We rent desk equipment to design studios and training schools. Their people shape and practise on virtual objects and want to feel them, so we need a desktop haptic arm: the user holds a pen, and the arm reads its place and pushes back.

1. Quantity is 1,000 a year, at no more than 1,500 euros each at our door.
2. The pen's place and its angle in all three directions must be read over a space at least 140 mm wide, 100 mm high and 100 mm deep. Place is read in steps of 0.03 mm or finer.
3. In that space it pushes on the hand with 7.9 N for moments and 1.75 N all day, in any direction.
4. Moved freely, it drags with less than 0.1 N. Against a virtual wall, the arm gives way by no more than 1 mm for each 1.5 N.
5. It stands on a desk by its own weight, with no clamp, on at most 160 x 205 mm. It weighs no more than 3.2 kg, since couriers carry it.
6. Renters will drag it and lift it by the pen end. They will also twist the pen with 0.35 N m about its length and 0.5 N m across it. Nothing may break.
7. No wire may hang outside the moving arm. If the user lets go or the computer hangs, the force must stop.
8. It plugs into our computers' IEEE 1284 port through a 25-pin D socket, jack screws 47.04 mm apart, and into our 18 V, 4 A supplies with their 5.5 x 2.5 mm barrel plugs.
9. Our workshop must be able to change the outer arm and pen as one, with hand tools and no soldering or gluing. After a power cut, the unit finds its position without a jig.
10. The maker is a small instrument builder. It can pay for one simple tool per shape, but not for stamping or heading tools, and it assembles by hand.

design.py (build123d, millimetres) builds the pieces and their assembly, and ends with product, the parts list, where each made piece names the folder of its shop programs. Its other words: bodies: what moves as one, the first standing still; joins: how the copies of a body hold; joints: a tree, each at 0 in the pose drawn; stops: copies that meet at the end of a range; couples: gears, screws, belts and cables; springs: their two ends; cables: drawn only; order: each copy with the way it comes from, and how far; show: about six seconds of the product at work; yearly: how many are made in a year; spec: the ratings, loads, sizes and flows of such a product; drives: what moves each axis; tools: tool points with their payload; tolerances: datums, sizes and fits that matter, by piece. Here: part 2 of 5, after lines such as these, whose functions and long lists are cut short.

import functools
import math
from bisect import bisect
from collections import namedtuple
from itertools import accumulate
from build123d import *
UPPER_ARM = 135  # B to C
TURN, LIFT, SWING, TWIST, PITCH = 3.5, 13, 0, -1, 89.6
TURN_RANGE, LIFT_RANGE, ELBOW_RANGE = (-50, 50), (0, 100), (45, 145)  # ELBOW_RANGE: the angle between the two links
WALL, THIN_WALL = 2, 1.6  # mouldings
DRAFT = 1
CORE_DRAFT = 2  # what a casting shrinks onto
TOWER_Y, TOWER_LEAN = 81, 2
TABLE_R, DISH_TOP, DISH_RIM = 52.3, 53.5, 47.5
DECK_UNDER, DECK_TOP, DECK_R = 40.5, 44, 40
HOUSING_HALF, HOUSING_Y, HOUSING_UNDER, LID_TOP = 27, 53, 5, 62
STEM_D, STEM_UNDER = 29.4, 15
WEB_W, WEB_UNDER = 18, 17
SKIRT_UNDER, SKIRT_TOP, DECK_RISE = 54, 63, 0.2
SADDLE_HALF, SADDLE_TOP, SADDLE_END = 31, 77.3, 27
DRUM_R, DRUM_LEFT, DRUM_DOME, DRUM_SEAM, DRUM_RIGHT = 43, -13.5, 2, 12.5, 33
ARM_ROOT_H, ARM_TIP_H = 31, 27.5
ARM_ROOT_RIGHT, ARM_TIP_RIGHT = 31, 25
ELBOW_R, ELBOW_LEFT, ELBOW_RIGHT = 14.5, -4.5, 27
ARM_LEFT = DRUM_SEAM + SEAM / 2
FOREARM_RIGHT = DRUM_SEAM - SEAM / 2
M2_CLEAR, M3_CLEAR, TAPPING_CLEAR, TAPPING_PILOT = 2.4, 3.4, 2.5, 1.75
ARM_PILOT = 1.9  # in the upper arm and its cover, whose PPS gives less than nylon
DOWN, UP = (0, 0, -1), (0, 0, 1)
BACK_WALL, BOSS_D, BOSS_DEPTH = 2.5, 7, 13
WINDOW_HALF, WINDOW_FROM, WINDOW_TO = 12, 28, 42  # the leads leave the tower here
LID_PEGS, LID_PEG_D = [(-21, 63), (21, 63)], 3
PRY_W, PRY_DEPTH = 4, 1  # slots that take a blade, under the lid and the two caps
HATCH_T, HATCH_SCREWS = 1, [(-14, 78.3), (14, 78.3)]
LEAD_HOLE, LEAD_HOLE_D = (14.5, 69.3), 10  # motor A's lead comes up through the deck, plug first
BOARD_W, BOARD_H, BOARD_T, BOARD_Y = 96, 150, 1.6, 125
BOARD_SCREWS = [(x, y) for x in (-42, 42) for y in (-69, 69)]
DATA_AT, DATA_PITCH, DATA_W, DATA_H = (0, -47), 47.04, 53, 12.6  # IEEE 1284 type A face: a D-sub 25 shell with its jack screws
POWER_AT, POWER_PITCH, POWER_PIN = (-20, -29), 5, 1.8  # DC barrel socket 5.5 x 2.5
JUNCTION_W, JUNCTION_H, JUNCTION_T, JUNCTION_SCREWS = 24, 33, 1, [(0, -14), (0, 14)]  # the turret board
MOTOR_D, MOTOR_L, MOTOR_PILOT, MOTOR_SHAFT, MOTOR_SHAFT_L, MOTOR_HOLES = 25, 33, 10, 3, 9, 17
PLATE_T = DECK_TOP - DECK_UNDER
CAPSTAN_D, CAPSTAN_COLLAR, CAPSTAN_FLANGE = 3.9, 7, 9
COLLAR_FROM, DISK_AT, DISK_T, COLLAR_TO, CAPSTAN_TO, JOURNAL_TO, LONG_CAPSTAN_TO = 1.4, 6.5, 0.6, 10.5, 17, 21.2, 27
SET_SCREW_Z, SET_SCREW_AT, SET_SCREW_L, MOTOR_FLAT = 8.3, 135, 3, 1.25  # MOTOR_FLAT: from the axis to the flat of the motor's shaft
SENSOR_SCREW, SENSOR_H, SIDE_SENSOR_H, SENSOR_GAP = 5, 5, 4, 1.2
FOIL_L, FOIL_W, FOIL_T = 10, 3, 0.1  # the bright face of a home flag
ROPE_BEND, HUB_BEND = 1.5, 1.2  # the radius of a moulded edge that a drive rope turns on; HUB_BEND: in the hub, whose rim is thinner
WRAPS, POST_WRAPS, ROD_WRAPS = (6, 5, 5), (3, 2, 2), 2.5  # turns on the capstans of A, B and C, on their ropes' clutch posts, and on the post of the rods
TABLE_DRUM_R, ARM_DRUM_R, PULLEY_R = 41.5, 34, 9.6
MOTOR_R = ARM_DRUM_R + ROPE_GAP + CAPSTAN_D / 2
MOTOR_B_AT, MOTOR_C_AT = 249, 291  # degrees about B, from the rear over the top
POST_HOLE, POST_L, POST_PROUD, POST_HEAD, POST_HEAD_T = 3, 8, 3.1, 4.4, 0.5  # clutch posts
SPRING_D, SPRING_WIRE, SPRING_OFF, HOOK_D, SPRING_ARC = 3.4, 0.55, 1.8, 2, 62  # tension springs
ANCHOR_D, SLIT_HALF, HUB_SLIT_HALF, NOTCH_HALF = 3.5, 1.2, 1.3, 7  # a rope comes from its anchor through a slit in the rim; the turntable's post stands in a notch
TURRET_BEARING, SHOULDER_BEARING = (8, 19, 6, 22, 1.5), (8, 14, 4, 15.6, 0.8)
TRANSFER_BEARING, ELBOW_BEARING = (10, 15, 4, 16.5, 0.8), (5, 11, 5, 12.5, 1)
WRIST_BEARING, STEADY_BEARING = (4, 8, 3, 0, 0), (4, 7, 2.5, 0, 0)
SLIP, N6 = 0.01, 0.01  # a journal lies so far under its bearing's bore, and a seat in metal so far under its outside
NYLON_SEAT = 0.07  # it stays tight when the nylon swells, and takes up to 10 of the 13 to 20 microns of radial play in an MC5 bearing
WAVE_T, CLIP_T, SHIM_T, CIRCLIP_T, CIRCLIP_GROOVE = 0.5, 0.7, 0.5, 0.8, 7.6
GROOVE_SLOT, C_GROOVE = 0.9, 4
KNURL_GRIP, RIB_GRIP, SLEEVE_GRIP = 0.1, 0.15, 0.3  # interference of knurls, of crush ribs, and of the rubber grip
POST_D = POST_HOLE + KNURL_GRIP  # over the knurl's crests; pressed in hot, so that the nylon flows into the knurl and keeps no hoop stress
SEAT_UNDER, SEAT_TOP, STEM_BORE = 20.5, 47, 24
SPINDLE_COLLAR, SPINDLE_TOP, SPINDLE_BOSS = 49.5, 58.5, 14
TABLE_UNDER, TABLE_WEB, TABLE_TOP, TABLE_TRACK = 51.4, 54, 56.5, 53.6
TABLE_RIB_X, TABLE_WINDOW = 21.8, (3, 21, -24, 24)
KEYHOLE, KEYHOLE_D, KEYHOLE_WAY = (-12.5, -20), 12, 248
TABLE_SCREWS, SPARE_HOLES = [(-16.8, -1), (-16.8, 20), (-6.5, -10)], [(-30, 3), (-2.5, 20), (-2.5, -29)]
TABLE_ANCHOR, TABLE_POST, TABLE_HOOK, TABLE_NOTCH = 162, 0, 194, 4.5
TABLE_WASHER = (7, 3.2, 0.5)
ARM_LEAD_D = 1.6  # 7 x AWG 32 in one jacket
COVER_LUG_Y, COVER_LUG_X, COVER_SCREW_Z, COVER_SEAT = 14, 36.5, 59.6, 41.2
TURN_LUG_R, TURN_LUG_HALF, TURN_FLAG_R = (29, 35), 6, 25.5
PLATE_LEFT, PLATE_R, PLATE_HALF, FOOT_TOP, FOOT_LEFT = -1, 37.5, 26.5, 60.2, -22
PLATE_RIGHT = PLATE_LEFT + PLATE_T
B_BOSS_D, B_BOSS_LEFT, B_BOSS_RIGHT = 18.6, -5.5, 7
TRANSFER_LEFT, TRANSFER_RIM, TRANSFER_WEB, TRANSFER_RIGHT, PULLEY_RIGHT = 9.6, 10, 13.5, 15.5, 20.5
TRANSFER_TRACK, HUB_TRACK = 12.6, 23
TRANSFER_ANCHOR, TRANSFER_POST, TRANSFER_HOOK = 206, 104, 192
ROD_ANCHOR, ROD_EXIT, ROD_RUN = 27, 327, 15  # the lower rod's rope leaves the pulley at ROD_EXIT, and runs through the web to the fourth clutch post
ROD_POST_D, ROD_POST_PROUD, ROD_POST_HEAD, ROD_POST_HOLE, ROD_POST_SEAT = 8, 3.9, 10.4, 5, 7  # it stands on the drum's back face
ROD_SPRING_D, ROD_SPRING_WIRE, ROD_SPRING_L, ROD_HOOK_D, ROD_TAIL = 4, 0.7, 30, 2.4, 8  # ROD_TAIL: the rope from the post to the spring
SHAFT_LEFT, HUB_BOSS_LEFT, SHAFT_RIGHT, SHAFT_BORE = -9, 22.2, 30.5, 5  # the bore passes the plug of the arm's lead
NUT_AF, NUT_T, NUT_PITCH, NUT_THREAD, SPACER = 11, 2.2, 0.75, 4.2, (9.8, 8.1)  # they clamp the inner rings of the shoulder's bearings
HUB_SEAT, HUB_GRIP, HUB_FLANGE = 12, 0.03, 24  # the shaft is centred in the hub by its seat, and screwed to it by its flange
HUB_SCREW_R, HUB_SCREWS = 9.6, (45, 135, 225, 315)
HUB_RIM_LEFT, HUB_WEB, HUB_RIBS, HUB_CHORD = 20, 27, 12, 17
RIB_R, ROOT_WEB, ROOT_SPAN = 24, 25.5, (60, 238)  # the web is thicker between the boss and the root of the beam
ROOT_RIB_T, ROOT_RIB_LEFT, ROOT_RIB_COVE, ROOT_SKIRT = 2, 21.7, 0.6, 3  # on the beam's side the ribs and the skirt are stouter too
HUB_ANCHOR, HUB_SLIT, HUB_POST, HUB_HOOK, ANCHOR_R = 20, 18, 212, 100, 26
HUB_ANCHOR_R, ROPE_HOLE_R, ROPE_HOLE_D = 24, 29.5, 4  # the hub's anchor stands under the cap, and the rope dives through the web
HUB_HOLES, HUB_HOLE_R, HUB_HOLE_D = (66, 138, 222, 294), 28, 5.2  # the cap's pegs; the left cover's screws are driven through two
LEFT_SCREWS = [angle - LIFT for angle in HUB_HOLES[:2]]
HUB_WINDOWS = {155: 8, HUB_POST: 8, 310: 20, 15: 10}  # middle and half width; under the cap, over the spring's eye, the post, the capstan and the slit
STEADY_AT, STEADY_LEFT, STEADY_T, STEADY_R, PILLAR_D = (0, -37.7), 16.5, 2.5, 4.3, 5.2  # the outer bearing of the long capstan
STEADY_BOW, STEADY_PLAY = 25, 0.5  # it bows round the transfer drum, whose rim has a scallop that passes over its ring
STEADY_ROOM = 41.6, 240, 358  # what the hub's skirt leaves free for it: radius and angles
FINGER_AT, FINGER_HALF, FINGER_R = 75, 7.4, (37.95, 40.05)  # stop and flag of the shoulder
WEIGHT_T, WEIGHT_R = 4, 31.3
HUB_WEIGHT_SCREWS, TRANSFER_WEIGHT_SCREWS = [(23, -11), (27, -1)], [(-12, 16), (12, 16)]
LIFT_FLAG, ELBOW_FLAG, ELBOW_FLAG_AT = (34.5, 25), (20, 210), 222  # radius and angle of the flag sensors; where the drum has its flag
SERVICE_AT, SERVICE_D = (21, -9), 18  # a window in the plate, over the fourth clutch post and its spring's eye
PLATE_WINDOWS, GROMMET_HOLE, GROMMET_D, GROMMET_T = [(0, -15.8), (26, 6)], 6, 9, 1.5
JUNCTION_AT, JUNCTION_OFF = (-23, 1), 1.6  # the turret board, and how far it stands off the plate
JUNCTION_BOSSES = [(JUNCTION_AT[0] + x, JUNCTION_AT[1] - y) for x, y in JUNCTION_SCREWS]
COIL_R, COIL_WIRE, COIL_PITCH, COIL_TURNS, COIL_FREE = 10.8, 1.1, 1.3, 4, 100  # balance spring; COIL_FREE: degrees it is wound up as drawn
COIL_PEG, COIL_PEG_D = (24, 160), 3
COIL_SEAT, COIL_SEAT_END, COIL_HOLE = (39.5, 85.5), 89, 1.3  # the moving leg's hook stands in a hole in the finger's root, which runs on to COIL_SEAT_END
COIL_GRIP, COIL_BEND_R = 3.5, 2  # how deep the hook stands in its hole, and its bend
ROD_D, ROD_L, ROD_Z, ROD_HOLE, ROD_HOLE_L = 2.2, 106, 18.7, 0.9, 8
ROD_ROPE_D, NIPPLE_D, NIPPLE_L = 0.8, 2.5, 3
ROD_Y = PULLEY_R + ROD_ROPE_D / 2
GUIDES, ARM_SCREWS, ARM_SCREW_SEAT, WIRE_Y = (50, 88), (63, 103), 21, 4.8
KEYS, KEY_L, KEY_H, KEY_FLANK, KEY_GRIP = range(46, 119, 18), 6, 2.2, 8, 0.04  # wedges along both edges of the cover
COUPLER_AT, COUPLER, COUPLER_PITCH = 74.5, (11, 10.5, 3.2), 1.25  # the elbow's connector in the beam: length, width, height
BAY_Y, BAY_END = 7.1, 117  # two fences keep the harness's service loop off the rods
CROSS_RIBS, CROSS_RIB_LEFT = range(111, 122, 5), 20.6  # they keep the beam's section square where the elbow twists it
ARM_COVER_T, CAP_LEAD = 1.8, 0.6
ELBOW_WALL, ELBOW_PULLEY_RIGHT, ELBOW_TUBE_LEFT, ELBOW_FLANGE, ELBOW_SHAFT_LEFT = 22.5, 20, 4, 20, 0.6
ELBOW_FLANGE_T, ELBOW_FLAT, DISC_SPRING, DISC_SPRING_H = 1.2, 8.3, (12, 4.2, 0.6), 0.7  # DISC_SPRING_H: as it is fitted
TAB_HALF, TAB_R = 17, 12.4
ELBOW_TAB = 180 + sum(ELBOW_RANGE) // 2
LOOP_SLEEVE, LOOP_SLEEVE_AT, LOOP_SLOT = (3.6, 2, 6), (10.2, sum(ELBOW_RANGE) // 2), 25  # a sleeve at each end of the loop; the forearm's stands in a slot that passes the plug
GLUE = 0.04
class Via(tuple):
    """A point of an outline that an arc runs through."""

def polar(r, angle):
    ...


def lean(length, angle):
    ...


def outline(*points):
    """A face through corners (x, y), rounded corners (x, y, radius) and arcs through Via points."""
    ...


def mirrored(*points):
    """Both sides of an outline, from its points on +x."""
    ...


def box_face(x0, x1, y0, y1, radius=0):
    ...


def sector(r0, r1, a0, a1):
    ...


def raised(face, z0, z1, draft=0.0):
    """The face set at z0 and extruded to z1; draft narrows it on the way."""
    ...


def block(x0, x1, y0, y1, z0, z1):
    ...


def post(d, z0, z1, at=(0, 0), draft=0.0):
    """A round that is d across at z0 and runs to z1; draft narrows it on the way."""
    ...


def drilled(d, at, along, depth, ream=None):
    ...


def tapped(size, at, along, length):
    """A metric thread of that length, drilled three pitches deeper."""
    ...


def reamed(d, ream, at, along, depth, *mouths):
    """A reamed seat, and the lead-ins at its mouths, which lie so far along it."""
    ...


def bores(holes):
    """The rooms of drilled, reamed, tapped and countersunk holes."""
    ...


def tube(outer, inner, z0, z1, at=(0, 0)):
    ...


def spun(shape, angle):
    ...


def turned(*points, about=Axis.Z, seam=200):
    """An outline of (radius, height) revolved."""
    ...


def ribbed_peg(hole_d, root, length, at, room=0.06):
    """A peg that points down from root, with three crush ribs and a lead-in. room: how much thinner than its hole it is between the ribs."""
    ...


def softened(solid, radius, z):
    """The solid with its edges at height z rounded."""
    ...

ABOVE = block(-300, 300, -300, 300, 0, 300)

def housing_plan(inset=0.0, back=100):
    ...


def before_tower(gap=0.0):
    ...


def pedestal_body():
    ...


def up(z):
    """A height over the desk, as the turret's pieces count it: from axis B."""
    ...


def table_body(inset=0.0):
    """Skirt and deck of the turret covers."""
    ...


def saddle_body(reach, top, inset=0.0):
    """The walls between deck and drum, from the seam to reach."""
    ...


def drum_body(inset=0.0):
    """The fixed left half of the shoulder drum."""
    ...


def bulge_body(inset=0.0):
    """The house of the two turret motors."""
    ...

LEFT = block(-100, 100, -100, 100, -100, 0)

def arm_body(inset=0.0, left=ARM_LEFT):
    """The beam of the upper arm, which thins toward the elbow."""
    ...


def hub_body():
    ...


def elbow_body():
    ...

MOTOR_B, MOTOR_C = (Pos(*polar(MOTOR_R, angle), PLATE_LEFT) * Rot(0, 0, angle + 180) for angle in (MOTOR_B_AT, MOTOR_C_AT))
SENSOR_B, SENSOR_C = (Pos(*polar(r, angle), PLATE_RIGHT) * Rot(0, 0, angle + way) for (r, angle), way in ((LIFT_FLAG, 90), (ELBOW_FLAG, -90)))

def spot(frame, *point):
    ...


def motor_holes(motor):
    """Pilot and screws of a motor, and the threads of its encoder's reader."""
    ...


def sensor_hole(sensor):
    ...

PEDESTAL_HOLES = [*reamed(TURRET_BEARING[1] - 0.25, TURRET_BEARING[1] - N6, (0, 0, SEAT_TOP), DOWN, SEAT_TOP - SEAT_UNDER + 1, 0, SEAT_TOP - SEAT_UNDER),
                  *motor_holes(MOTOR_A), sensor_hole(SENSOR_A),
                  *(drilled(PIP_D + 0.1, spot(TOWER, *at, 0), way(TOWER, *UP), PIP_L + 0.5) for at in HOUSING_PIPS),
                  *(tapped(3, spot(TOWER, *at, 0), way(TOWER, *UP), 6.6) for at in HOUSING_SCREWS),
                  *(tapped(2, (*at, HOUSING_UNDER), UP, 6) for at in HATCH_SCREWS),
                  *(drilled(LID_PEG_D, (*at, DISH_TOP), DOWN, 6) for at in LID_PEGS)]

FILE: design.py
def make_pedestal(machined=True):
    with BuildPart() as pedestal:
        add(pedestal_body())
        add(turned((0, DISH_TOP + 1), (TABLE_R - 2.6, DISH_TOP + 1), (TABLE_R - 3, DISH_RIM + 1.5, 1.5), (DECK_R - 1, DECK_TOP, 3), (0, DECK_TOP), seam=90), mode=Mode.SUBTRACT)
        add(softened(raised(housing_plan(2.9, TOWER_Y - 6.2), DISH_TOP + 1, DECK_TOP, CORE_DRAFT), 0.8, DECK_TOP), mode=Mode.SUBTRACT)
        add(softened(raised(housing_plan(3, TOWER_Y - 5.5), HOUSING_UNDER - 1, DECK_UNDER, 1.2), 0.8, DECK_UNDER), mode=Mode.SUBTRACT)
        add(raised(box_face(-WINDOW_HALF, WINDOW_HALF, 70, 90), DISH_TOP + 1, DECK_TOP, 3), mode=Mode.SUBTRACT)
        add(raised(box_face(-5.8, 5.8, STEM_D / 2 + 0.3, HOUSING_Y - HOUSING_HALF, 2), WEB_UNDER - 1, DECK_UNDER, 1.5), mode=Mode.SUBTRACT)
        add(post(STEM_D - 2.4, DECK_TOP - 1, SEAT_TOP, draft=3))
        add(post(STEM_BORE, STEM_UNDER - 1, SEAT_UNDER, draft=CORE_DRAFT), mode=Mode.SUBTRACT)
        add(post(TURRET_BEARING[1] - 0.6, SEAT_UNDER - 1, SEAT_TOP + 1, draft=1), mode=Mode.SUBTRACT)
        add(post(LEAD_HOLE_D, DECK_UNDER - 1, DECK_TOP + 0.5, LEAD_HOLE, 3), mode=Mode.SUBTRACT)
        for at in LID_PEGS:
            add(post(BOSS_D, DISH_TOP, DECK_TOP - 1, at, -CORE_DRAFT))
        for end, side in zip(TURN_RANGE, (-1, 1)):  # the turret's stops
            edges = sorted(end + side * (TURN_LUG_HALF - 0.7 + wide) for wide in (0, 9))
            add(raised(sector(*TURN_LUG_R, *edges), DECK_TOP - 0.5, TABLE_UNDER, CORE_DRAFT))
        if machined:
            add(bores(PEDESTAL_HOLES), mode=Mode.SUBTRACT)
    return pedestal.part


def lid_room():
    """What the lid leaves free for the turret."""
    return post(2 * TABLE_R + 1.4, DISH_TOP - 1, LID_TOP + 1, draft=-DRAFT)


def pry_slots():
    half = HOUSING_HALF - WALL - 0.5, HOUSING_HALF + 1
    return [raised(box_face(*sorted(math.copysign(u, x) for u in half), y - PRY_W / 2, y + PRY_W / 2), DISH_TOP, DISH_TOP + PRY_DEPTH, 3) for x, y in LID_PEGS]


def make_capstan_lid():
    with BuildPart() as lid:
        add(softened(raised(housing_plan(), DISH_TOP, LID_TOP, 1.5), 1, LID_TOP))
        add(raised(housing_plan(WALL), DISH_TOP - 1, LID_TOP - WALL, 1.5), mode=Mode.SUBTRACT)
        add(before_tower(0.2), mode=Mode.INTERSECT)
        add(lid_room(), mode=Mode.SUBTRACT)
        for at in LID_PEGS:
            add(post(4.2, DISH_TOP, LID_TOP - 1, at, -DRAFT))
            add(ribbed_peg(LID_PEG_D, DISH_TOP, 3, at))
        add(pry_slots(), mode=Mode.SUBTRACT)
    return lid.part


def make_motor_hatch():
    with BuildPart() as hatch:
        with BuildSketch():
            add(housing_plan(1.4, TOWER_Y + 0.2))
            with Locations(*HATCH_SCREWS):
                Circle(M2_CLEAR / 2, mode=Mode.SUBTRACT)
        extrude(amount=HATCH_T)
    return hatch.part


def make_main_board():
    with BuildPart() as board:
        with BuildSketch():
            RectangleRounded(BOARD_W, BOARD_H, 2)
            with Locations(*BOARD_SCREWS):
                Circle(1.6, mode=Mode.SUBTRACT)
            for at, pitch, d in ((DATA_AT, DATA_PITCH, 3.2), (POWER_AT, POWER_PITCH, POWER_PIN)):
                with Locations(at), GridLocations(pitch, 0, 2, 1):
                    Circle(d / 2, mode=Mode.SUBTRACT)
        extrude(amount=BOARD_T)
    return board.part


def make_turret_board():
    """The junction of the turret harness with the leads of two encoders, two flag sensors and the wrist."""
    with BuildPart() as board:
        with BuildSketch():
            RectangleRounded(JUNCTION_W, JUNCTION_H, 2)
            with Locations(*JUNCTION_SCREWS):
                Circle(1.1, mode=Mode.SUBTRACT)
        extrude(amount=JUNCTION_T)
    return board.part


# ================================================================ turret
def capstan_profile(end, *journal):
    """Collar, with a flange for the encoder's disk, and the barrel that the rope wraps."""
    collar, barrel = CAPSTAN_COLLAR / 2, CAPSTAN_D / 2
    return [(collar - 0.3, COLLAR_FROM), (collar, COLLAR_FROM + 0.3), (collar, DISK_AT - 1), (CAPSTAN_FLANGE / 2, DISK_AT - 1), (CAPSTAN_FLANGE / 2, DISK_AT),
            (collar, DISK_AT), (collar, COLLAR_TO - 0.3), (collar - 0.3, COLLAR_TO), *(journal or [(barrel, COLLAR_TO)]), (barrel, end - 0.3), (barrel - 0.3, end)]


STEADY_JOURNAL = (STEADY_BEARING[0] - SLIP) / 2
CAPSTAN_PROFILE = capstan_profile(CAPSTAN_TO)
LONG_CAPSTAN_PROFILE = capstan_profile(LONG_CAPSTAN_TO, (STEADY_JOURNAL, COLLAR_TO), (STEADY_JOURNAL, JOURNAL_TO - 0.3), (CAPSTAN_D / 2, JOURNAL_TO))
CAPSTAN_HOLE = drilled(MOTOR_SHAFT - 0.1, (0, 0, COLLAR_FROM), UP, MOTOR_SHAFT_L - COLLAR_FROM + 0.6, ream=MOTOR_SHAFT + 0.01)
SET_SCREW_HOLE = tapped(2, (*polar(CAPSTAN_COLLAR / 2, SET_SCREW_AT), SET_SCREW_Z), (*polar(-1, SET_SCREW_AT), 0), SET_SCREW_L + 0.2)


def solid_shaft(profile):
    return turned((0, profile[0][1]), *profile, (0, profile[-1][1]))


def make_capstan(profile=CAPSTAN_PROFILE):
    with BuildPart() as capstan:
        add(solid_shaft(profile))
        add(bores([CAPSTAN_HOLE, SET_SCREW_HOLE]), mode=Mode.SUBTRACT)
    return capstan.part


def make_long_capstan():
    return make_capstan(LONG_CAPSTAN_PROFILE)


STEADY_RING = polar(MOTOR_R, MOTOR_B_AT)
STEADY_HOLES = reamed(STEADY_BEARING[1] - 0.2, STEADY_BEARING[1] - N6, (*STEADY_RING, STEADY_T), DOWN, STEADY_T + 1, 0)


def make_capstan_steady(machined=True):
    """It carries the rope's pull to the bracket; its screw has play, so that it centres itself on the capstan."""
    with BuildPart() as steady:
        with BuildSketch():
            with Locations(STEADY_RING):
                Circle(STEADY_R)
            with BuildLine():
                RadiusArc(STEADY_RING, STEADY_AT, -STEADY_BOW)
            trace(line_width=PILLAR_D + 0.6)
            with Locations(STEADY_AT):
                Circle(PILLAR_D / 2 + 0.3)
                Circle(M3_CLEAR / 2, mode=Mode.SUBTRACT)
            with Locations(STEADY_RING):
                Circle(STEADY_BEARING[1] / 2 - 0.5, mode=Mode.SUBTRACT)
        extrude(amount=STEADY_T)
        if machined:
            add(bores(STEADY_HOLES), mode=Mode.SUBTRACT)
    return steady.part


def clip_groove(journal, groove, top, clip=CLIP_T, slot=GROOVE_SLOT):
    """The points of a shaft's outline at the groove of a clip (DIN 6799, DIN 471) whose upper face lies at top."""
    return [(journal / 2, top - clip), (groove / 2, top - clip), (groove / 2, top - clip + slot), (journal / 2, top - clip + slot)]


A_CLIP = SEAT_UNDER - TURRET_BEARING[4] - WAVE_T
SPINDLE_D = TURRET_BEARING[0] - SLIP
SPINDLE_PROFILE = [(SPINDLE_D / 2 - 0.4, STEM_UNDER + 1), (SPINDLE_D / 2, STEM_UNDER + 1.4), *clip_groove(SPINDLE_D, CIRCLIP_GROOVE, A_CLIP, CIRCLIP_T),
                   (SPINDLE_D / 2, SEAT_TOP + TURRET_BEARING[4]), (5.4, SEAT_TOP + TURRET_BEARING[4]), (5.4, SPINDLE_COLLAR),
                   (4 + KNURL_GRIP / 2, SPINDLE_COLLAR), (4 + KNURL_GRIP / 2, SPINDLE_TOP - 0.6), (3.6, SPINDLE_TOP)]


def make_spindle():
    with BuildPart() as spindle:
        add(solid_shaft(SPINDLE_PROFILE))
    return spindle.part


def hook(radius, angle, back, root, tip):
    """A peg along the rim for a spring's eye, on a bridge from back to root."""
    at = radius + SPRING_OFF
    return spun(raised(box_face(radius - 1, at + 1.3, -1.8, 1.8, 0.6), back, root) + post(HOOK_D, root, tip, (at, 0)), angle)


def edge_at(builder, angle, x, y, z):
    """The edge that lies nearest to a point, which is given in a frame turned by angle."""
    return builder.edges().sort_by_distance(Vector(x, y, z).rotate(Axis.Z, angle))[0]


def post_hole(radius, angle, z, sunk=0.0):
    return drilled(POST_HOLE - 0.2, (*polar(radius - sunk, angle), z), (*polar(-1, angle), 0), POST_L - POST_PROUD + 0.5, ream=POST_HOLE)


def post_profile(length):
    """A knurled seat, the barrel that the rope wraps, and a head that keeps the wraps on."""
    return [(POST_D / 2 - 0.3, 0), (POST_D / 2, 0.3), (POST_D / 2, length - POST_HEAD_T), (POST_HEAD / 2, length - POST_HEAD_T), (POST_HEAD / 2, length)]


def make_clutch_post():
    with BuildPart() as pin:
        add(solid_shaft(post_profile(POST_L)))
    return pin.part


ROD_POST_SHANK, ROD_POST_L = ROD_POST_HOLE + KNURL_GRIP, ROD_POST_SEAT + ROD_POST_PROUD
ROD_POST_PROFILE = [(ROD_POST_SHANK / 2 - 0.3, 0), (ROD_POST_SHANK / 2, 0.3), (ROD_POST_SHANK / 2, ROD_POST_SEAT), (ROD_POST_D / 2, ROD_POST_SEAT),
                    (ROD_POST_D / 2, ROD_POST_L - POST_HEAD_T), (ROD_POST_HEAD / 2, ROD_POST_L - POST_HEAD_T), (ROD_POST_HEAD / 2, ROD_POST_L)]


def make_rod_post():
    """Its barrel is ten ropes across, and stops on the drum's web."""
    with BuildPart() as pin:
        add(solid_shaft(ROD_POST_PROFILE))
    return pin.part


TURN_FLAG_TIP, ELBOW_FLAG_TIP = (face + SENSOR_H + SENSOR_GAP + FOIL_T for face in (DECK_TOP, PLATE_RIGHT))


def flag(radius, root, tip):
    """A bar that carries a foil past a sensor."""
    return raised(box_face(radius - FOIL_W / 2 - 0.2, radius + FOIL_W / 2 + 0.2, -FOIL_L / 2 - 0.2, FOIL_L / 2 + 0.2), root, tip, DRAFT)


TABLE_HOLES = [post_hole(TABLE_DRUM_R, TABLE_POST, TABLE_TRACK, TABLE_NOTCH),
               *(drilled(TAPPING_PILOT, (COVER_LUG_X, y, COVER_SCREW_Z), (-1, 0, 0), 7) for y in (-COVER_LUG_Y, COVER_LUG_Y))]


def make_turntable_drum(machined=True):
    notch = TABLE_DRUM_R - TABLE_NOTCH
    with BuildPart() as drum:
        add(post(2 * TABLE_DRUM_R + 0.05, TABLE_TOP, TABLE_UNDER, draft=0.6))
        add(post(2 * (TABLE_DRUM_R - WALL), TABLE_UNDER, TABLE_WEB, draft=DRAFT), mode=Mode.SUBTRACT)
        for x in (-TABLE_RIB_X, TABLE_RIB_X):
            add(raised(box_face(x - 0.8, x + 0.8, -34, 34), TABLE_WEB + 0.5, TABLE_UNDER + 0.5, DRAFT))
        add(raised(box_face(notch - WALL, notch + 2.5, -9, 9), TABLE_WEB + 0.5, TABLE_UNDER, DRAFT))
        add(raised(sector(TURN_LUG_R[0], notch + 1, -TURN_LUG_HALF, TURN_LUG_HALF), TABLE_WEB + 0.5, TABLE_UNDER - 3, CORE_DRAFT))  # the stop, which bears the clutch post
        add(raised(box_face(TURN_LUG_R[0] + 1.6, notch - 1.6, -1.5, 1.5, 0.6), TABLE_UNDER - 3, TABLE_UNDER + 0.2, CORE_DRAFT), mode=Mode.SUBTRACT)
        add(raised(box_face(notch, notch + 10, -NOTCH_HALF, NOTCH_HALF, 1), TABLE_UNDER - 4, TABLE_TOP + 1, 0.6), mode=Mode.SUBTRACT)
        add(flag(TURN_FLAG_R, TABLE_WEB + 0.5, TURN_FLAG_TIP))
        add(post(ANCHOR_D, TABLE_WEB + 0.5, TABLE_UNDER, polar(TABLE_DRUM_R - 8, TABLE_ANCHOR), DRAFT))
        add(spun(block(TABLE_DRUM_R - 3, TABLE_DRUM_R + 1, -SLIT_HALF, SLIT_HALF, TABLE_UNDER - 1, TABLE_WEB), TABLE_ANCHOR - 4), mode=Mode.SUBTRACT)
        corners = [(TABLE_ANCHOR - 4, -SLIT_HALF), (TABLE_POST, -NOTCH_HALF), (TABLE_POST, NOTCH_HALF)]  # the rope turns into the slit, and down to the post
        fillet([edge_at(drum, angle, TABLE_DRUM_R, y, TABLE_TRACK - 1) for angle, y in corners], ROPE_BEND)
        add(hook(TABLE_DRUM_R, TABLE_HOOK, TABLE_TOP, TABLE_TOP - 1.2, TABLE_UNDER + 0.8))
        for angle in (290, 315):  # tabs that keep the rope in its track
            add(spun(block(TABLE_DRUM_R - 1, TABLE_DRUM_R + 1.2, -1.5, 1.5, TABLE_TOP - 1, TABLE_TOP), angle))
        for y in (-COVER_LUG_Y, COVER_LUG_Y):
            add(raised(box_face(COVER_LUG_X - 6, COVER_LUG_X + 0.03, y - 2.2, y + 2.2, 0.6), TABLE_TOP, COVER_SCREW_Z + 2.6, 0.6))
        with BuildSketch(Plane.XY.offset(TABLE_UNDER - 1)):
            add(box_face(*TABLE_WINDOW, 1))
            Circle(SPINDLE_BOSS / 2 + 0.3)
            with Locations(KEYHOLE):
                Circle(KEYHOLE_D / 2)
            with Locations(Pos(KEYHOLE) * Rot(0, 0, KEYHOLE_WAY)):
                Rectangle(24, 4, align=(Align.MIN, Align.CENTER))
            with Locations(*TABLE_SCREWS, *SPARE_HOLES):
                Circle(M3_CLEAR / 2)
        extrude(amount=TABLE_TOP - TABLE_UNDER + 2, mode=Mode.SUBTRACT)
        add([post(TABLE_WASHER[0] + 0.4, TABLE_WEB - 0.2, TABLE_WEB + TABLE_WASHER[2], at, 3) for at in TABLE_SCREWS], mode=Mode.SUBTRACT)
        if machined:
            add(bores(TABLE_HOLES), mode=Mode.SUBTRACT)
    return drum.part


BRACKET_HOLES = [*motor_holes(MOTOR_B), *motor_holes(MOTOR_C), sensor_hole(SENSOR_B), sensor_hole(SENSOR_C),
                 *reamed(SHOULDER_BEARING[1] - 0.25, SHOULDER_BEARING[1] - N6, (0, 0, B_BOSS_RIGHT), DOWN, B_BOSS_RIGHT - B_BOSS_LEFT + 2, 0, B_BOSS_RIGHT - B_BOSS_LEFT),
                 tapped(3, (*STEADY_AT, STEADY_LEFT), DOWN, 8.5),
                 *(tapped(2, (*at, PLATE_RIGHT), DOWN, PLATE_T + JUNCTION_OFF + 0.8) for at in JUNCTION_BOSSES),
                 *(drilled(TAPPING_CLEAR, (*polar(HUB_HOLE_R, angle), PLATE_RIGHT), DOWN, PLATE_T + 0.5) for angle in LEFT_SCREWS),
                 *reamed(7.8, 8, (0, up(SPINDLE_COLLAR), 0), (0, 1, 0), SPINDLE_TOP - SPINDLE_COLLAR + 0.8, 0),
                 *(tapped(3, (y, up(TABLE_TOP), x), (0, 1, 0), FOOT_TOP - TABLE_TOP + 1) for x, y in TABLE_SCREWS)]
FOOT_SPAN, FOOT_STOCK = (-14, 25), 0.6  # the foot's underside is milled flat


def make_turret_bracket(machined=True):
    """Its spindle bore is drilled from the solid, so that the die needs no slide."""
    under = up(TABLE_TOP)
    with BuildSketch() as plate:
        Circle(PLATE_R)
        add(box_face(-PLATE_HALF, PLATE_HALF, under + 1, -20, 2))
        high, low = FINGER_AT + FINGER_HALF - LIFT_RANGE[0] - 0.2, FINGER_AT - FINGER_HALF - LIFT_RANGE[1] + 0.2
        add([sector(30, FINGER_R[1] - 0.1, high, high + 10), sector(30, FINGER_R[1] - 0.1, low - 20, low)])  # the shoulder's stops
    with BuildPart() as bracket:
        add([raised(plate.face(), 0, end, 1.5) for end in (PLATE_LEFT, PLATE_RIGHT)])
        add([post(B_BOSS_D, 0, end, draft=CORE_DRAFT) for end in (B_BOSS_LEFT, B_BOSS_RIGHT)])
        foot = box_face(*FOOT_SPAN, under - FOOT_STOCK - 0.4, up(FOOT_TOP) + 0.3, 1)
        add([raised(foot, 0, FOOT_LEFT, 1.2), raised(foot, 0, 2, 1.2)])
        add(turned((0, up(SPINDLE_COLLAR)), (SPINDLE_BOSS / 2, up(SPINDLE_COLLAR), 0.8), (SPINDLE_BOSS / 2, up(FOOT_TOP) + 1.4, 2), (0, up(FOOT_TOP) + 2.2), about=Axis.Y, seam=0))
        add(post(COIL_PEG_D, PLATE_RIGHT - 1, PLATE_RIGHT + 2.5, polar(*COIL_PEG), 3))
        add(post(PILLAR_D, STEADY_LEFT, PLATE_RIGHT - 1, STEADY_AT, -1.5))
        add([post(4.4, PLATE_LEFT - JUNCTION_OFF, PLATE_LEFT + 0.5, at, -3) for at in JUNCTION_BOSSES])
        add(post(SHOULDER_BEARING[1] - 0.8, B_BOSS_RIGHT + 1, B_BOSS_LEFT - 1, draft=CORE_DRAFT), mode=Mode.SUBTRACT)
        add([post(SERVICE_D, 0, end, SERVICE_AT, -3) for end in (PLATE_LEFT - 1, PLATE_RIGHT + 1)], mode=Mode.SUBTRACT)
        for at in PLATE_WINDOWS:
            add([post(GROMMET_HOLE, 0, GROMMET_T, at, -3), post(GROMMET_D + 0.6, 0, PLATE_LEFT - 1, at, -5), post(GROMMET_D + 0.6, GROMMET_T, PLATE_RIGHT + 1, at, -5)], mode=Mode.SUBTRACT)
        if machined:
            boss = Solid.make_cylinder(SPINDLE_BOSS / 2 + 0.1, 20, Plane((0, under - 15, 0), z_dir=(0, 1, 0)))
            add([block(-40, 40, under - 3, under, -40, 20) - boss, *bores(BRACKET_HOLES)], mode=Mode.SUBTRACT)
    return bracket.part


def under_skirt():
    """The skirt's edge rises a little to both sides of the seam: its draft."""
    edge, far = up(SKIRT_UNDER) + 0.01, 2 * TABLE_R
    return Plane.ZY * raised(outline(*mirrored((far, edge - 40), (far, edge + lean(far, 0.7)), (0, edge))), -far, far)


def saddle_room():
    """What the left cover leaves free for the right one."""
    return raised(outline(*mirrored((80, -80), (80, up(SADDLE_TOP) + 0.2), (SADDLE_HALF - 2.3, up(SADDLE_TOP) + 0.2), (SADDLE_HALF - 2.3, -20))), FOREARM_RIGHT + 1, 0, DRAFT)


def make_left_turret_cover():
    with BuildPart() as cover:
        add([table_body() & LEFT, bulge_body(), drum_body()])
        add([table_body(WALL) & block(-100, 100, -100, 100, -100, 1), bulge_body(WALL), drum_body(WALL)], mode=Mode.SUBTRACT)
        add([saddle_room(), under_skirt()], mode=Mode.SUBTRACT)
        for angle in LEFT_SCREWS:
            add(post(4.8, PLATE_LEFT, DRUM_LEFT, polar(HUB_HOLE_R, angle), -DRAFT))
            add(post(TAPPING_PILOT, PLATE_LEFT, PLATE_LEFT - 7.5, polar(HUB_HOLE_R, angle)), mode=Mode.SUBTRACT)
    return cover.part


def hub_room():
    """What the right cover leaves free for the turning hub."""
    return post(2 * DRUM_R + 1.6, -1, DRUM_RIGHT + 1, draft=0.6) + raised(box_face(-18.5, 18.5, -48, 0), -1, DRUM_RIGHT + 1, DRAFT)


def make_right_turret_cover():
    screws = [(y, up(COVER_SCREW_Z)) for y in (-COVER_LUG_Y, COVER_LUG_Y)]
    over_table = Pos(0, up(TABLE_TOP) + 0.15, TABLE_DRUM_R) * Rot(DRAFT, 0, 0) * block(-40, 40, 0, 20, -20, 20)
    with BuildPart() as cover:
        add([table_body() & ABOVE, saddle_body(SADDLE_END, SADDLE_TOP)])
        add([table_body(WALL), saddle_body(SADDLE_END - WALL, SADDLE_TOP + 2, WALL), hub_room(), under_skirt()], mode=Mode.SUBTRACT)
        for at in screws:
            add([post(5, COVER_LUG_X, COVER_SEAT, at, -DRAFT), post(6.4, COVER_SEAT - 1.6, TABLE_R, at, -DRAFT) & table_body(0.6) & over_table])
            add([post(4.5, COVER_SEAT, TABLE_R + 1, at, -0.6), post(TAPPING_CLEAR, COVER_LUG_X, COVER_SEAT, at)], mode=Mode.SUBTRACT)
    return cover.part


# ================================================================ shoulder
# The nut clamps both inner rings, the spacer and the shim against the shaft's step, with 1000 N: friction then holds each ring with 300 N, against 200 N at peak force and full reach.
B_NUT, B_SHIM, B_SHOULDER = B_BOSS_LEFT - SHOULDER_BEARING[4], B_BOSS_RIGHT + SHOULDER_BEARING[4], PULLEY_RIGHT + TRANSFER_BEARING[4]
B_STEP, SPACER_FROM, SPACER_TO = B_SHIM + SHIM_T, B_NUT + SHOULDER_BEARING[2], B_SHIM - SHOULDER_BEARING[2]
B_SHAFT_D, B_AXLE_D, B_SEAT_D = SHOULDER_BEARING[0] - SLIP, TRANSFER_BEARING[0] - SLIP, HUB_SEAT + HUB_GRIP

B_SHAFT_PROFILE = [(B_SHAFT_D / 2 - 0.4, SHAFT_LEFT), (B_SHAFT_D / 2, SHAFT_LEFT + 0.4), (B_SHAFT_D / 2, B_STEP), (B_AXLE_D / 2 - 0.3, B_STEP), (B_AXLE_D / 2, B_STEP + 0.3), (B_AXLE_D / 2, B_SHOULDER),
                   (B_SEAT_D / 2 - 0.3, B_SHOULDER), (B_SEAT_D / 2, B_SHOULDER + 0.3), (B_SEAT_D / 2, HUB_WEB + WALL), (HUB_FLANGE / 2, HUB_WEB + WALL),
                   (HUB_FLANGE / 2, SHAFT_RIGHT - 0.3), (HUB_FLANGE / 2 - 0.3, SHAFT_RIGHT)]
B_SHAFT_BORES = [{**drilled(SHAFT_BORE, (0, 0, end), along, (SHAFT_RIGHT - SHAFT_LEFT) / 2 + 0.5), "countersink": mouth} for end, along, mouth in ((SHAFT_LEFT, UP, 6), (SHAFT_RIGHT, DOWN, 7))]
B_FLANGE_HOLES = [drilled(TAPPING_CLEAR, (*polar(HUB_SCREW_R, angle), SHAFT_RIGHT), DOWN, 2) for angle in HUB_SCREWS]


def make_shoulder_shaft():
    with BuildPart() as shaft:
        add(solid_shaft(B_SHAFT_PROFILE))
        for room in bores(B_SHAFT_BORES + B_FLANGE_HOLES):
            add(room, mode=Mode.SUBTRACT)
    return shaft.part


def make_bearing_spacer():
    """Picked by length for its bracket and bearings, so that the nut takes up their play and preloads them by 0.01."""
    with BuildPart() as spacer:
        add(tube(*SPACER, SPACER_FROM, SPACER_TO))
    return spacer.part


def rope_tab(angle, root, top):
    """A tab on a pulley, with a slit for the rods' rope."""
    room = ROD_ROPE_D / 2 + 0.1
    slit = raised(sector(PULLEY_R - 1.5, ROD_Y + room, angle - 2 * TAB_HALF, angle + 2 * TAB_HALF), ROD_Z - room, top + 1)
    return raised(sector(PULLEY_R - 1, TAB_R, angle - TAB_HALF, angle + TAB_HALF), root, top, 0.6) - slit


def nipple_pocket(angle):
    return post(NIPPLE_D + 0.1, ROD_Z - NIPPLE_L / 2, ROD_Z + 3, polar(ROD_Y, angle), -0.6)


CHUTE = Rot(0, 0, ROD_EXIT) * Pos(ROD_Y, 0) * Rot(0, 0, 90)  # X along the lower rod's rope, from where it leaves the pulley
ROD_WRAP_R = (ROD_POST_D + ROD_ROPE_D) / 2
ROD_POST_AT = CHUTE * Pos(ROD_RUN, -ROD_WRAP_R)
ROD_SPRING_AT = ROD_POST_AT * Rot(0, 0, -360 * ROD_WRAPS - 9) * Pos(ROD_TAIL + ROD_SPRING_L, ROD_WRAP_R) * Rot(0, 0, 180)  # X from its hook to the post
ROD_POST, ROD_HOOK = (spot(frame, 0, 0, 0)[:2] for frame in (ROD_POST_AT, ROD_SPRING_AT))
ROD_BOSS_TOP = TRANSFER_WEB + ROD_POST_SEAT + 1
TRANSFER_HOLES = [post_hole(ARM_DRUM_R, TRANSFER_POST, TRANSFER_TRACK),
                  drilled(ROD_POST_HOLE - 0.2, (*ROD_POST, TRANSFER_WEB), UP, ROD_BOSS_TOP - TRANSFER_WEB + 1, ream=ROD_POST_HOLE),
                  *reamed(TRANSFER_BEARING[1] - 0.25, TRANSFER_BEARING[1] - NYLON_SEAT, (0, 0, PULLEY_RIGHT), DOWN, PULLEY_RIGHT - TRANSFER_LEFT + 2, 0, PULLEY_RIGHT - TRANSFER_LEFT)]


def chute():
    """A rounded ledge that keeps the rope in the pulley's plane, and the slot that leads it down to the back face."""
    top, low = ROD_Z - ROD_ROPE_D / 2, TRANSFER_WEB - 0.5
    ledge = outline((-1.5, TRANSFER_RIGHT - 0.5), (-1.4, top), (1, top), Via((2.8, top - 0.2)), (4.4, top - 0.8), (4.5, TRANSFER_RIGHT - 0.5))
    slot = outline((6.5, low), (6.5, ROD_BOSS_TOP), (11.6, ROD_BOSS_TOP), (11.6, TRANSFER_WEB + 1), Via((13.2, TRANSFER_WEB + 0.3)), (ROD_RUN, TRANSFER_WEB), (ROD_RUN, low))
    return CHUTE * (Plane.XZ * raised(ledge, -1.6, 1.2)), CHUTE * (Plane.XZ * raised(slot, -0.8, 0.8))


def make_transfer_drum(machined=True):
    (ledge, slot), scallop = chute(), 2 * (STEADY_R + STEADY_PLAY)
    with BuildPart() as drum:
        add(post(2 * ARM_DRUM_R + 0.05, TRANSFER_RIGHT, TRANSFER_RIM, draft=0.6))
        add(post(2 * (ARM_DRUM_R - WALL), TRANSFER_RIM, TRANSFER_WEB, draft=DRAFT) - post(scallop + 2 * WALL, TRANSFER_RIM, TRANSFER_WEB, STEADY_RING, -DRAFT), mode=Mode.SUBTRACT)
        add(post(scallop, TRANSFER_RIGHT, TRANSFER_RIM, STEADY_RING, -0.6), mode=Mode.SUBTRACT)  # the rope bridges it, at the folded end of its track
        add([post(2 * PULLEY_R + 0.05, TRANSFER_RIGHT, end, draft=0.6) for end in (TRANSFER_LEFT, PULLEY_RIGHT)])
        add(spun(raised(box_face(ARM_DRUM_R - 7, ARM_DRUM_R - 1, -3, 3, 0.8), TRANSFER_WEB + 0.5, TRANSFER_RIM, DRAFT), TRANSFER_POST))
        add(post(ANCHOR_D, TRANSFER_WEB + 0.5, TRANSFER_RIM, polar(ANCHOR_R, TRANSFER_ANCHOR), DRAFT))
        add(spun(block(ARM_DRUM_R - 3, ARM_DRUM_R + 1, -SLIT_HALF, SLIT_HALF, TRANSFER_RIM - 1, TRANSFER_WEB), TRANSFER_ANCHOR + 5), mode=Mode.SUBTRACT)
        add(hook(ARM_DRUM_R, TRANSFER_HOOK, TRANSFER_RIGHT, TRANSFER_RIGHT - 1.2, TRANSFER_RIM + 1.2))
        add(spun(flag(ELBOW_FLAG[0], TRANSFER_WEB + 0.5, ELBOW_FLAG_TIP), ELBOW_FLAG_AT))
        add(post(ROD_HOOK_D, TRANSFER_WEB + 0.5, TRANSFER_RIM, ROD_HOOK))
        add([rope_tab(ROD_ANCHOR, TRANSFER_RIGHT, PULLEY_RIGHT), ledge, post(2 * ROD_POST_HOLE, TRANSFER_RIGHT, ROD_BOSS_TOP, ROD_POST, DRAFT)])
        add([nipple_pocket(ROD_ANCHOR), slot, post(ROD_POST_HOLE - 0.4, TRANSFER_WEB, ROD_BOSS_TOP, ROD_POST, 0.6)], mode=Mode.SUBTRACT)
        with BuildSketch(Plane.XY.offset(TRANSFER_WEB)):
            with Locations(*(polar(HUB_HOLE_R, angle) for angle in LEFT_SCREWS)):
                Circle(HUB_HOLE_D / 2)
            with Locations(*TRANSFER_WEIGHT_SCREWS):
                Circle(M2_CLEAR / 2)
        extrude(amount=WALL, mode=Mode.SUBTRACT)
        add(post(TRANSFER_BEARING[1] - 0.4, TRANSFER_LEFT, PULLEY_RIGHT, draft=0.6), mode=Mode.SUBTRACT)
        fillet(edge_at(drum, TRANSFER_ANCHOR + 5, ARM_DRUM_R, SLIT_HALF, TRANSFER_TRACK - 1), ROPE_BEND)  # the rope turns out of the slit
        if machined:
            add(bores(TRANSFER_HOLES), mode=Mode.SUBTRACT)
    return drum.part


def weight_holes(screws):
    return [tapped(2, (*at, WEIGHT_T), DOWN, WEIGHT_T + 0.8) for at in screws]


def make_transfer_weight(machined=True):
    """It takes a tenth of the forearm's moment off the elbow's motor; the controller adds the rest."""
    with BuildPart() as weight:
        with BuildSketch():
            add(sector(PULLEY_R + 2, WEIGHT_R, 32, 158))
            with Locations(Rot(0, 0, TRANSFER_POST) * Pos(WEIGHT_R, 0)):
                RectangleRounded(9.6, 6.8, 1, mode=Mode.SUBTRACT)
            for angle in LEFT_SCREWS:
                with Locations(Rot(0, 0, angle) * Pos(HUB_HOLE_R + 3, 0)):
                    SlotCenterToCenter(6, HUB_HOLE_D + 0.4, mode=Mode.SUBTRACT)
        extrude(amount=WEIGHT_T)
        if machined:
            add(bores(weight_holes(TRANSFER_WEIGHT_SCREWS)), mode=Mode.SUBTRACT)
    return weight.part


def make_hub_weight(machined=True):
    with BuildPart() as weight:
        with BuildSketch():
            Circle(WEIGHT_R)
            add(box_face(HUB_CHORD + 1.1, 40, -23, 23), mode=Mode.INTERSECT)
            with Locations(Rot(0, 0, HUB_ANCHOR) * Pos(ROPE_HOLE_R + 2, 0)):
                SlotCenterToCenter(4, ROPE_HOLE_D + 0.8, mode=Mode.SUBTRACT)
        extrude(amount=WEIGHT_T)
        if machined:
            add(bores(weight_holes(HUB_WEIGHT_SCREWS)), mode=Mode.SUBTRACT)
    return weight.part


COIL_HOOK_AT = COIL_SEAT[1] - LIFT - math.degrees((COIL_HOLE - COIL_WIRE) / 2 / COIL_SEAT[0])  # the hook bears on the side of its hole that lifts the arm


def coil_legs():
    """Where the balance spring's two legs leave its coil (degrees about B), and how long they are: the fixed one to its tip, the moving one to its hook."""
    rest = COIL_R + COIL_PEG_D / 2 + COIL_WIRE / 2  # the peg stands outside the fixed leg, against the push of the hub on the other
    peg_r, peg_at = COIL_PEG
    first = peg_at + math.degrees(math.acos(rest / peg_r))
    last = COIL_HOOK_AT - math.degrees(math.acos(COIL_R / COIL_SEAT[0]))
    return first, math.sqrt(peg_r ** 2 - rest ** 2) + 3, last, math.sqrt(COIL_SEAT[0] ** 2 - COIL_R ** 2)


COIL_FROM = PLATE_RIGHT + COIL_WIRE / 2 + 0.1
COIL_WOUND = 360 * COIL_TURNS - (coil_legs()[0] - coil_legs()[2])
COIL_TO = COIL_FROM + COIL_PITCH * COIL_WOUND / 360
COIL_ENDS = [tuple(Vector(*polar(COIL_R, coil_legs()[0]), COIL_FROM) + Vector(polar(coil_legs()[1], coil_legs()[0] - 90))),
             (*polar(COIL_SEAT[0], COIL_HOOK_AT), ARM_LEFT + COIL_GRIP)]


def make_balance_spring():
    first, last = coil_legs()[::2]
    with BuildPart() as spring:
        add(tube(2 * COIL_R + COIL_WIRE, 2 * COIL_R - COIL_WIRE, COIL_FROM - COIL_WIRE / 2, COIL_TO + COIL_WIRE / 2))
        with BuildLine() as fixed:
            Line((*polar(COIL_R, first), COIL_FROM), COIL_ENDS[0])
        with BuildLine() as moving:
            FilletPolyline((*polar(COIL_R, last), COIL_TO), (*COIL_ENDS[1][:2], COIL_TO), COIL_ENDS[1], radius=COIL_BEND_R)
        for leg in (fixed.wire(), moving.wire()):
            with BuildSketch(Plane(leg @ 0, z_dir=leg % 0)):
                Circle(COIL_WIRE / 2 - 0.005)
            sweep(path=leg)
    return spring.part


# ================================================================ upper arm
ARM_PARTING = ARM_LEFT + ARM_COVER_T
ARM_HOLES = reamed(HUB_SEAT - 0.2, HUB_SEAT, (0, 0, HUB_WEB + WALL), DOWN, HUB_WEB + WALL - HUB_BOSS_LEFT + 1, 0)


def keys(grip=0.0, room=0.0):
    """The wedges along both edges of the cover, which reach half way into the beam's walls; with room, their notches."""
    taper = math.degrees(math.atan2((ARM_ROOT_H - ARM_TIP_H) / 2, UPPER_ARM - ELBOW_R - DRUM_R))
    half, high = (KEY_L + grip) / 2, KEY_H + 3 * room
    flanks = Plane.XZ * raised(outline(*mirrored((half, ARM_PARTING), (half - lean(high, KEY_FLANK), ARM_PARTING + high))), -WALL, WALL)
    wedge = flanks & raised(box_face(-KEY_L, KEY_L, -1.3, WALL / 2 - 0.1 + room), ARM_PARTING, ARM_PARTING + high, DRAFT)
    upper = [Pos(-r, ARM_ROOT_H / 2 - WALL - lean(r - DRUM_R, taper)) * spun(wedge, taper) for r in KEYS]
    return upper + [key.mirror(Plane.XZ) for key in upper]


def root_rib(angle):
    """A rib of the hub on the beam's side, with a rounded root. It runs on into the rope drum where no hole is in the way"""
    reach = RIB_R + 0.5 if any(abs(angle - at) < 10 for at in HUB_HOLES) else ARM_DRUM_R - 1
    web, half, foot = ROOT_WEB if angle < ROOT_SPAN[1] else HUB_WEB, ROOT_RIB_T / 2, ROOT_RIB_T / 2 + ROOT_RIB_COVE + 0.2
    profile = outline(*mirrored((foot, web + 0.5), (foot, web), (half, web, ROOT_RIB_COVE), (half - lean(web - ROOT_RIB_LEFT, DRAFT), ROOT_RIB_LEFT)))
    return spun(Plane.YZ * raised(profile, 0, DRUM_R) & raised(box_face(HUB_SEAT / 2 + 1, reach, -2 * foot, 2 * foot), web + 1, ROOT_RIB_LEFT - 1, DRAFT), angle)


def hub_slit(top):
    return spun(raised(box_face(ARM_DRUM_R - 3, ARM_DRUM_R + 1, -HUB_SLIT_HALF, HUB_SLIT_HALF), HUB_RIM_LEFT - 1, top, DRAFT), HUB_SLIT)


def slit_end():
    """What rounds the end of the hub's slit, where the rope comes down from the web."""
    inner, outer, low, high = ARM_DRUM_R - THIN_WALL - 0.1, ARM_DRUM_R, HUB_TRACK - 1, HUB_TRACK + 2
    side = outline((inner - 1, low), (outer, low), (outer, HUB_TRACK), (inner, HUB_TRACK, HUB_BEND), (inner, high), (inner - 1, high))
    return spun(Plane.XZ * raised(side, -2 * HUB_SLIT_HALF, 2 * HUB_SLIT_HALF), HUB_SLIT)


def make_upper_arm(machined=True):
    elbow, web_right = (-UPPER_ARM, 0), HUB_WEB + WALL
    flange_seat = post(ELBOW_FLANGE + 0.2, ELBOW_WALL, ARM_LEFT, elbow, -DRAFT) & Pos(elbow) * raised(box_face(-ELBOW_R, ELBOW_FLAT + 0.1, -ELBOW_R, ELBOW_R), ELBOW_WALL, ARM_LEFT, -DRAFT)
    with BuildPart() as arm:
        add([hub_body(), arm_body(left=ARM_PARTING), elbow_body()])
        add([post(2 * (DRUM_R - WALL), ARM_LEFT, HUB_WEB, draft=DRAFT), post(2 * (DRUM_R - WALL) - 0.4, web_right, DRUM_RIGHT + 1, draft=-DRAFT),
             post(2 * (ELBOW_R - THIN_WALL), ARM_LEFT, ELBOW_WALL - ELBOW_FLANGE_T, elbow, DRAFT), flange_seat,
             post(2 * (ELBOW_R - THIN_WALL) - 0.4, ELBOW_WALL + WALL, ELBOW_RIGHT + 1, elbow, -DRAFT)], mode=Mode.SUBTRACT)
        add(raised(sector(DRUM_R - ROOT_SKIRT, DRUM_R - 1, FINGER_AT, ROOT_SPAN[1]), HUB_WEB + 0.5, ARM_LEFT, 0.6))
        seats = [post(2 * DRUM_R - 1, HUB_WEB, 40, draft=-DRAFT), post(2 * ELBOW_R - 0.6, ELBOW_WALL - ELBOW_FLANGE_T, 40, elbow, -DRAFT)]
        add(arm_body(WALL, ARM_LEFT - 1).cut(*seats), mode=Mode.SUBTRACT)
        # the hub: rope drum, boss, twelve ribs and the wall of the counterweight
        add(post(2 * ARM_DRUM_R + 0.1, HUB_WEB + 0.5, HUB_RIM_LEFT, draft=0.6) - post(2 * (ARM_DRUM_R - THIN_WALL), HUB_RIM_LEFT - 1, HUB_WEB + 1, draft=0.6))
        add([post(HUB_SEAT + 2 * WALL + 0.4, HUB_WEB + 0.5, HUB_BOSS_LEFT, draft=DRAFT), *(post(4.8, HUB_WEB + 0.5, HUB_BOSS_LEFT + 0.4, polar(HUB_SCREW_R, angle), DRAFT) for angle in HUB_SCREWS)])
        add(raised(sector(HUB_SEAT / 2 + 1, DRUM_R - WALL + 0.2, *ROOT_SPAN), HUB_WEB + 0.5, ROOT_WEB, DRAFT))
        for k in range(HUB_RIBS):
            angle = (k + 0.5) * 360 / HUB_RIBS
            reach = min(RIB_R + 0.5, HUB_CHORD / max(polar(1, angle)[0], 0.1))
            add(root_rib(angle) if 90 < angle < 270 else spun(raised(box_face(HUB_SEAT / 2 + 1, reach, -0.7, 0.7), HUB_WEB + 0.5, HUB_BOSS_LEFT + 0.6, DRAFT), angle))
        add(raised(box_face(HUB_CHORD - 0.7, HUB_CHORD + 0.7, -28.1, 28.1), HUB_WEB + 0.5, HUB_BOSS_LEFT + 0.6, DRAFT))
        add(spun(raised(box_face(ARM_DRUM_R - 6, ARM_DRUM_R - 1, -3, 3, 0.8), HUB_WEB + 0.5, HUB_TRACK - 2.7, DRAFT), HUB_POST))
        cradle = outline((HUB_RIM_LEFT - 1, POST_D / 2 + 0.15), (HUB_TRACK, POST_D / 2 + GLUE / 2), Via((HUB_TRACK + POST_D / 2 + GLUE / 2, 0)), (HUB_TRACK, -POST_D / 2 - GLUE / 2), (HUB_RIM_LEFT - 1, -POST_D / 2 - 0.15))
        add(spun(Plane.ZY * raised(cradle, POST_L - POST_PROUD - ARM_DRUM_R, -ARM_DRUM_R - 1), HUB_POST), mode=Mode.SUBTRACT)
        add([post(ANCHOR_D, web_right - 0.5, web_right + 2.4, polar(HUB_ANCHOR_R, HUB_ANCHOR), DRAFT), post(HOOK_D, HUB_WEB + 0.5, HUB_TRACK - 1.4, polar(ARM_DRUM_R + SPRING_OFF, HUB_HOOK))])
        add(spun(raised(box_face(ARM_DRUM_R - 1, ARM_DRUM_R + SPRING_OFF + 0.6, -2.2, 0), HUB_WEB + 0.5, HUB_TRACK + 0.6, DRAFT), HUB_HOOK))
        add(raised(sector(DRUM_R - WALL - 1, *STEADY_ROOM), ARM_LEFT - 1, HUB_RIM_LEFT, 0.6), mode=Mode.SUBTRACT)
        add(hub_slit(HUB_TRACK), mode=Mode.SUBTRACT)
        fillet(edge_at(arm, HUB_SLIT, ARM_DRUM_R, -HUB_SLIT_HALF, HUB_TRACK - 1), HUB_BEND)
        add(hub_slit(HUB_TRACK + 2) & slit_end(), mode=Mode.SUBTRACT)
        add(raised(box_face(-ARM_DRUM_R - 1, -25, -ROD_Y - 2.2, ROD_Y + 2.2), HUB_RIM_LEFT - 1, ROD_Z + 1.9, DRAFT), mode=Mode.SUBTRACT)
        finger = FINGER_AT - FINGER_HALF, FINGER_AT + FINGER_HALF
        add([raised(sector(FINGER_R[0] - 0.15, DRUM_R - 1, finger[0] - 0.5, COIL_SEAT_END), HUB_WEB + 0.5, ARM_LEFT, 0.6), raised(sector(*FINGER_R, *finger), ARM_LEFT, PLATE_LEFT + 0.3, 0.6)])
        add(post(COIL_HOLE, ARM_LEFT, ARM_LEFT + COIL_GRIP + 0.4, polar(*COIL_SEAT)), mode=Mode.SUBTRACT)
        # the beam: guides of the rods and leads, the connector's cradle, the fences of the loop, cross ribs, and wells of the cover's screws
        inside, under = arm_body(1, ARM_PARTING), ROD_Z - 1.5
        for r, lead_y, lead_w in zip(GUIDES, (WIRE_Y, 0), (ARM_LEAD_D + 0.4, LOOP_SLEEVE[0] - 0.2)):
            slots = [raised(box_face(-r - 2, -r + 2, y - wide / 2, y + wide / 2), ROD_Z - 4, ROD_Z + 1.7, 0.6) for y, wide in ((-ROD_Y, ROD_D + 0.8), (ROD_Y, ROD_D + 0.8), (lead_y, lead_w))]
            add((raised(box_face(-r - 0.8, -r + 0.8, -20, 20), ARM_ROOT_RIGHT, under, 0.6) & inside).cut(*slots))
        for r in (COUPLER_AT - 3, COUPLER_AT + 3):
            notch = raised(box_face(-r - 2, -r + 2, -COUPLER[1] / 2 - 0.1, COUPLER[1] / 2 + 0.1), ROD_Z - 4, ROD_Z + COUPLER[2] / 2, 0.6)
            add((raised(box_face(-r - 0.8, -r + 0.8, -BAY_Y - 0.3, BAY_Y + 0.3), ARM_ROOT_RIGHT, under, 0.6) & inside) - notch)
        add([raised(box_face(-BAY_END, -GUIDES[1], *sorted((side * BAY_Y, side * (BAY_Y + 1.2))), 0.4), ARM_ROOT_RIGHT, under, 0.6) & inside for side in (-1, 1)])
        add([raised(box_face(-r - 0.8, -r + 0.8, -20, 20), ARM_ROOT_RIGHT, CROSS_RIB_LEFT, 0.6) & inside for r in CROSS_RIBS])
        add(keys(room=0.1), mode=Mode.SUBTRACT)
        for r in ARM_SCREWS:
            add(post(7.6, ARM_SCREW_SEAT, 40, (-r, 0), -DRAFT) & inside)
            add([post(4.6, ARM_SCREW_SEAT + THIN_WALL, 40, (-r, 0), -DRAFT), post(TAPPING_CLEAR, ARM_SCREW_SEAT, ARM_SCREW_SEAT + THIN_WALL, (-r, 0))], mode=Mode.SUBTRACT)
        for end, side in zip(ELBOW_RANGE, (1, -1)):  # the elbow's stops
            edges = sorted(ELBOW_TAB - end + side * (TAB_HALF - 0.5 + wide) for wide in (0, 14))
            add(Pos(elbow) * raised(sector(PULLEY_R + 1.1, ELBOW_R - 1.2, *edges), ELBOW_WALL + 0.5, ARM_PARTING, 0.6))
        add([post(HUB_HOLE_D, web_right, ROOT_WEB, polar(HUB_HOLE_R, angle), -0.6) for angle in HUB_HOLES], mode=Mode.SUBTRACT)
        add([post(M2_CLEAR, HUB_WEB, web_right, at) for at in HUB_WEIGHT_SCREWS], mode=Mode.SUBTRACT)
        add([post(ARM_PILOT, web_right, HUB_BOSS_LEFT + 1.3, polar(HUB_SCREW_R, angle)) for angle in HUB_SCREWS], mode=Mode.SUBTRACT)
        add(post(ROPE_HOLE_D, HUB_WEB, web_right, polar(ROPE_HOLE_R, HUB_ANCHOR)), mode=Mode.SUBTRACT)
        fillet(edge_at(arm, HUB_ANCHOR, ROPE_HOLE_R, 0, web_right), HUB_BEND)
        add([raised(sector(ARM_DRUM_R + 0.6, DRUM_R - 3.2, angle - half, angle + half), web_right, ROOT_WEB, -0.6) for angle, half in HUB_WINDOWS.items()], mode=Mode.SUBTRACT)
        for x, wall, floor in ((0, DRUM_R - WALL, web_right), (-UPPER_ARM, ELBOW_R - THIN_WALL, ELBOW_WALL + WALL)):  # notches that let a blade under the caps' rims
            add(raised(box_face(x + wall - 2.5, x + wall + 0.45, -PRY_W / 2, PRY_W / 2, 0.5), floor - PRY_DEPTH, floor + 6, -DRAFT), mode=Mode.SUBTRACT)
        add([raised(box_face(-27, -17, -1.6, 1.6, 1.5), web_right, ROOT_WEB, -0.6), post(ELBOW_BEARING[0] + 0.04, ELBOW_WALL, ELBOW_WALL + WALL, elbow)], mode=Mode.SUBTRACT)
        add(post(HUB_SEAT - 0.4, HUB_BOSS_LEFT, web_right, draft=0.6), mode=Mode.SUBTRACT)
        if machined:
            add(bores(ARM_HOLES), mode=Mode.SUBTRACT)
    return arm.part
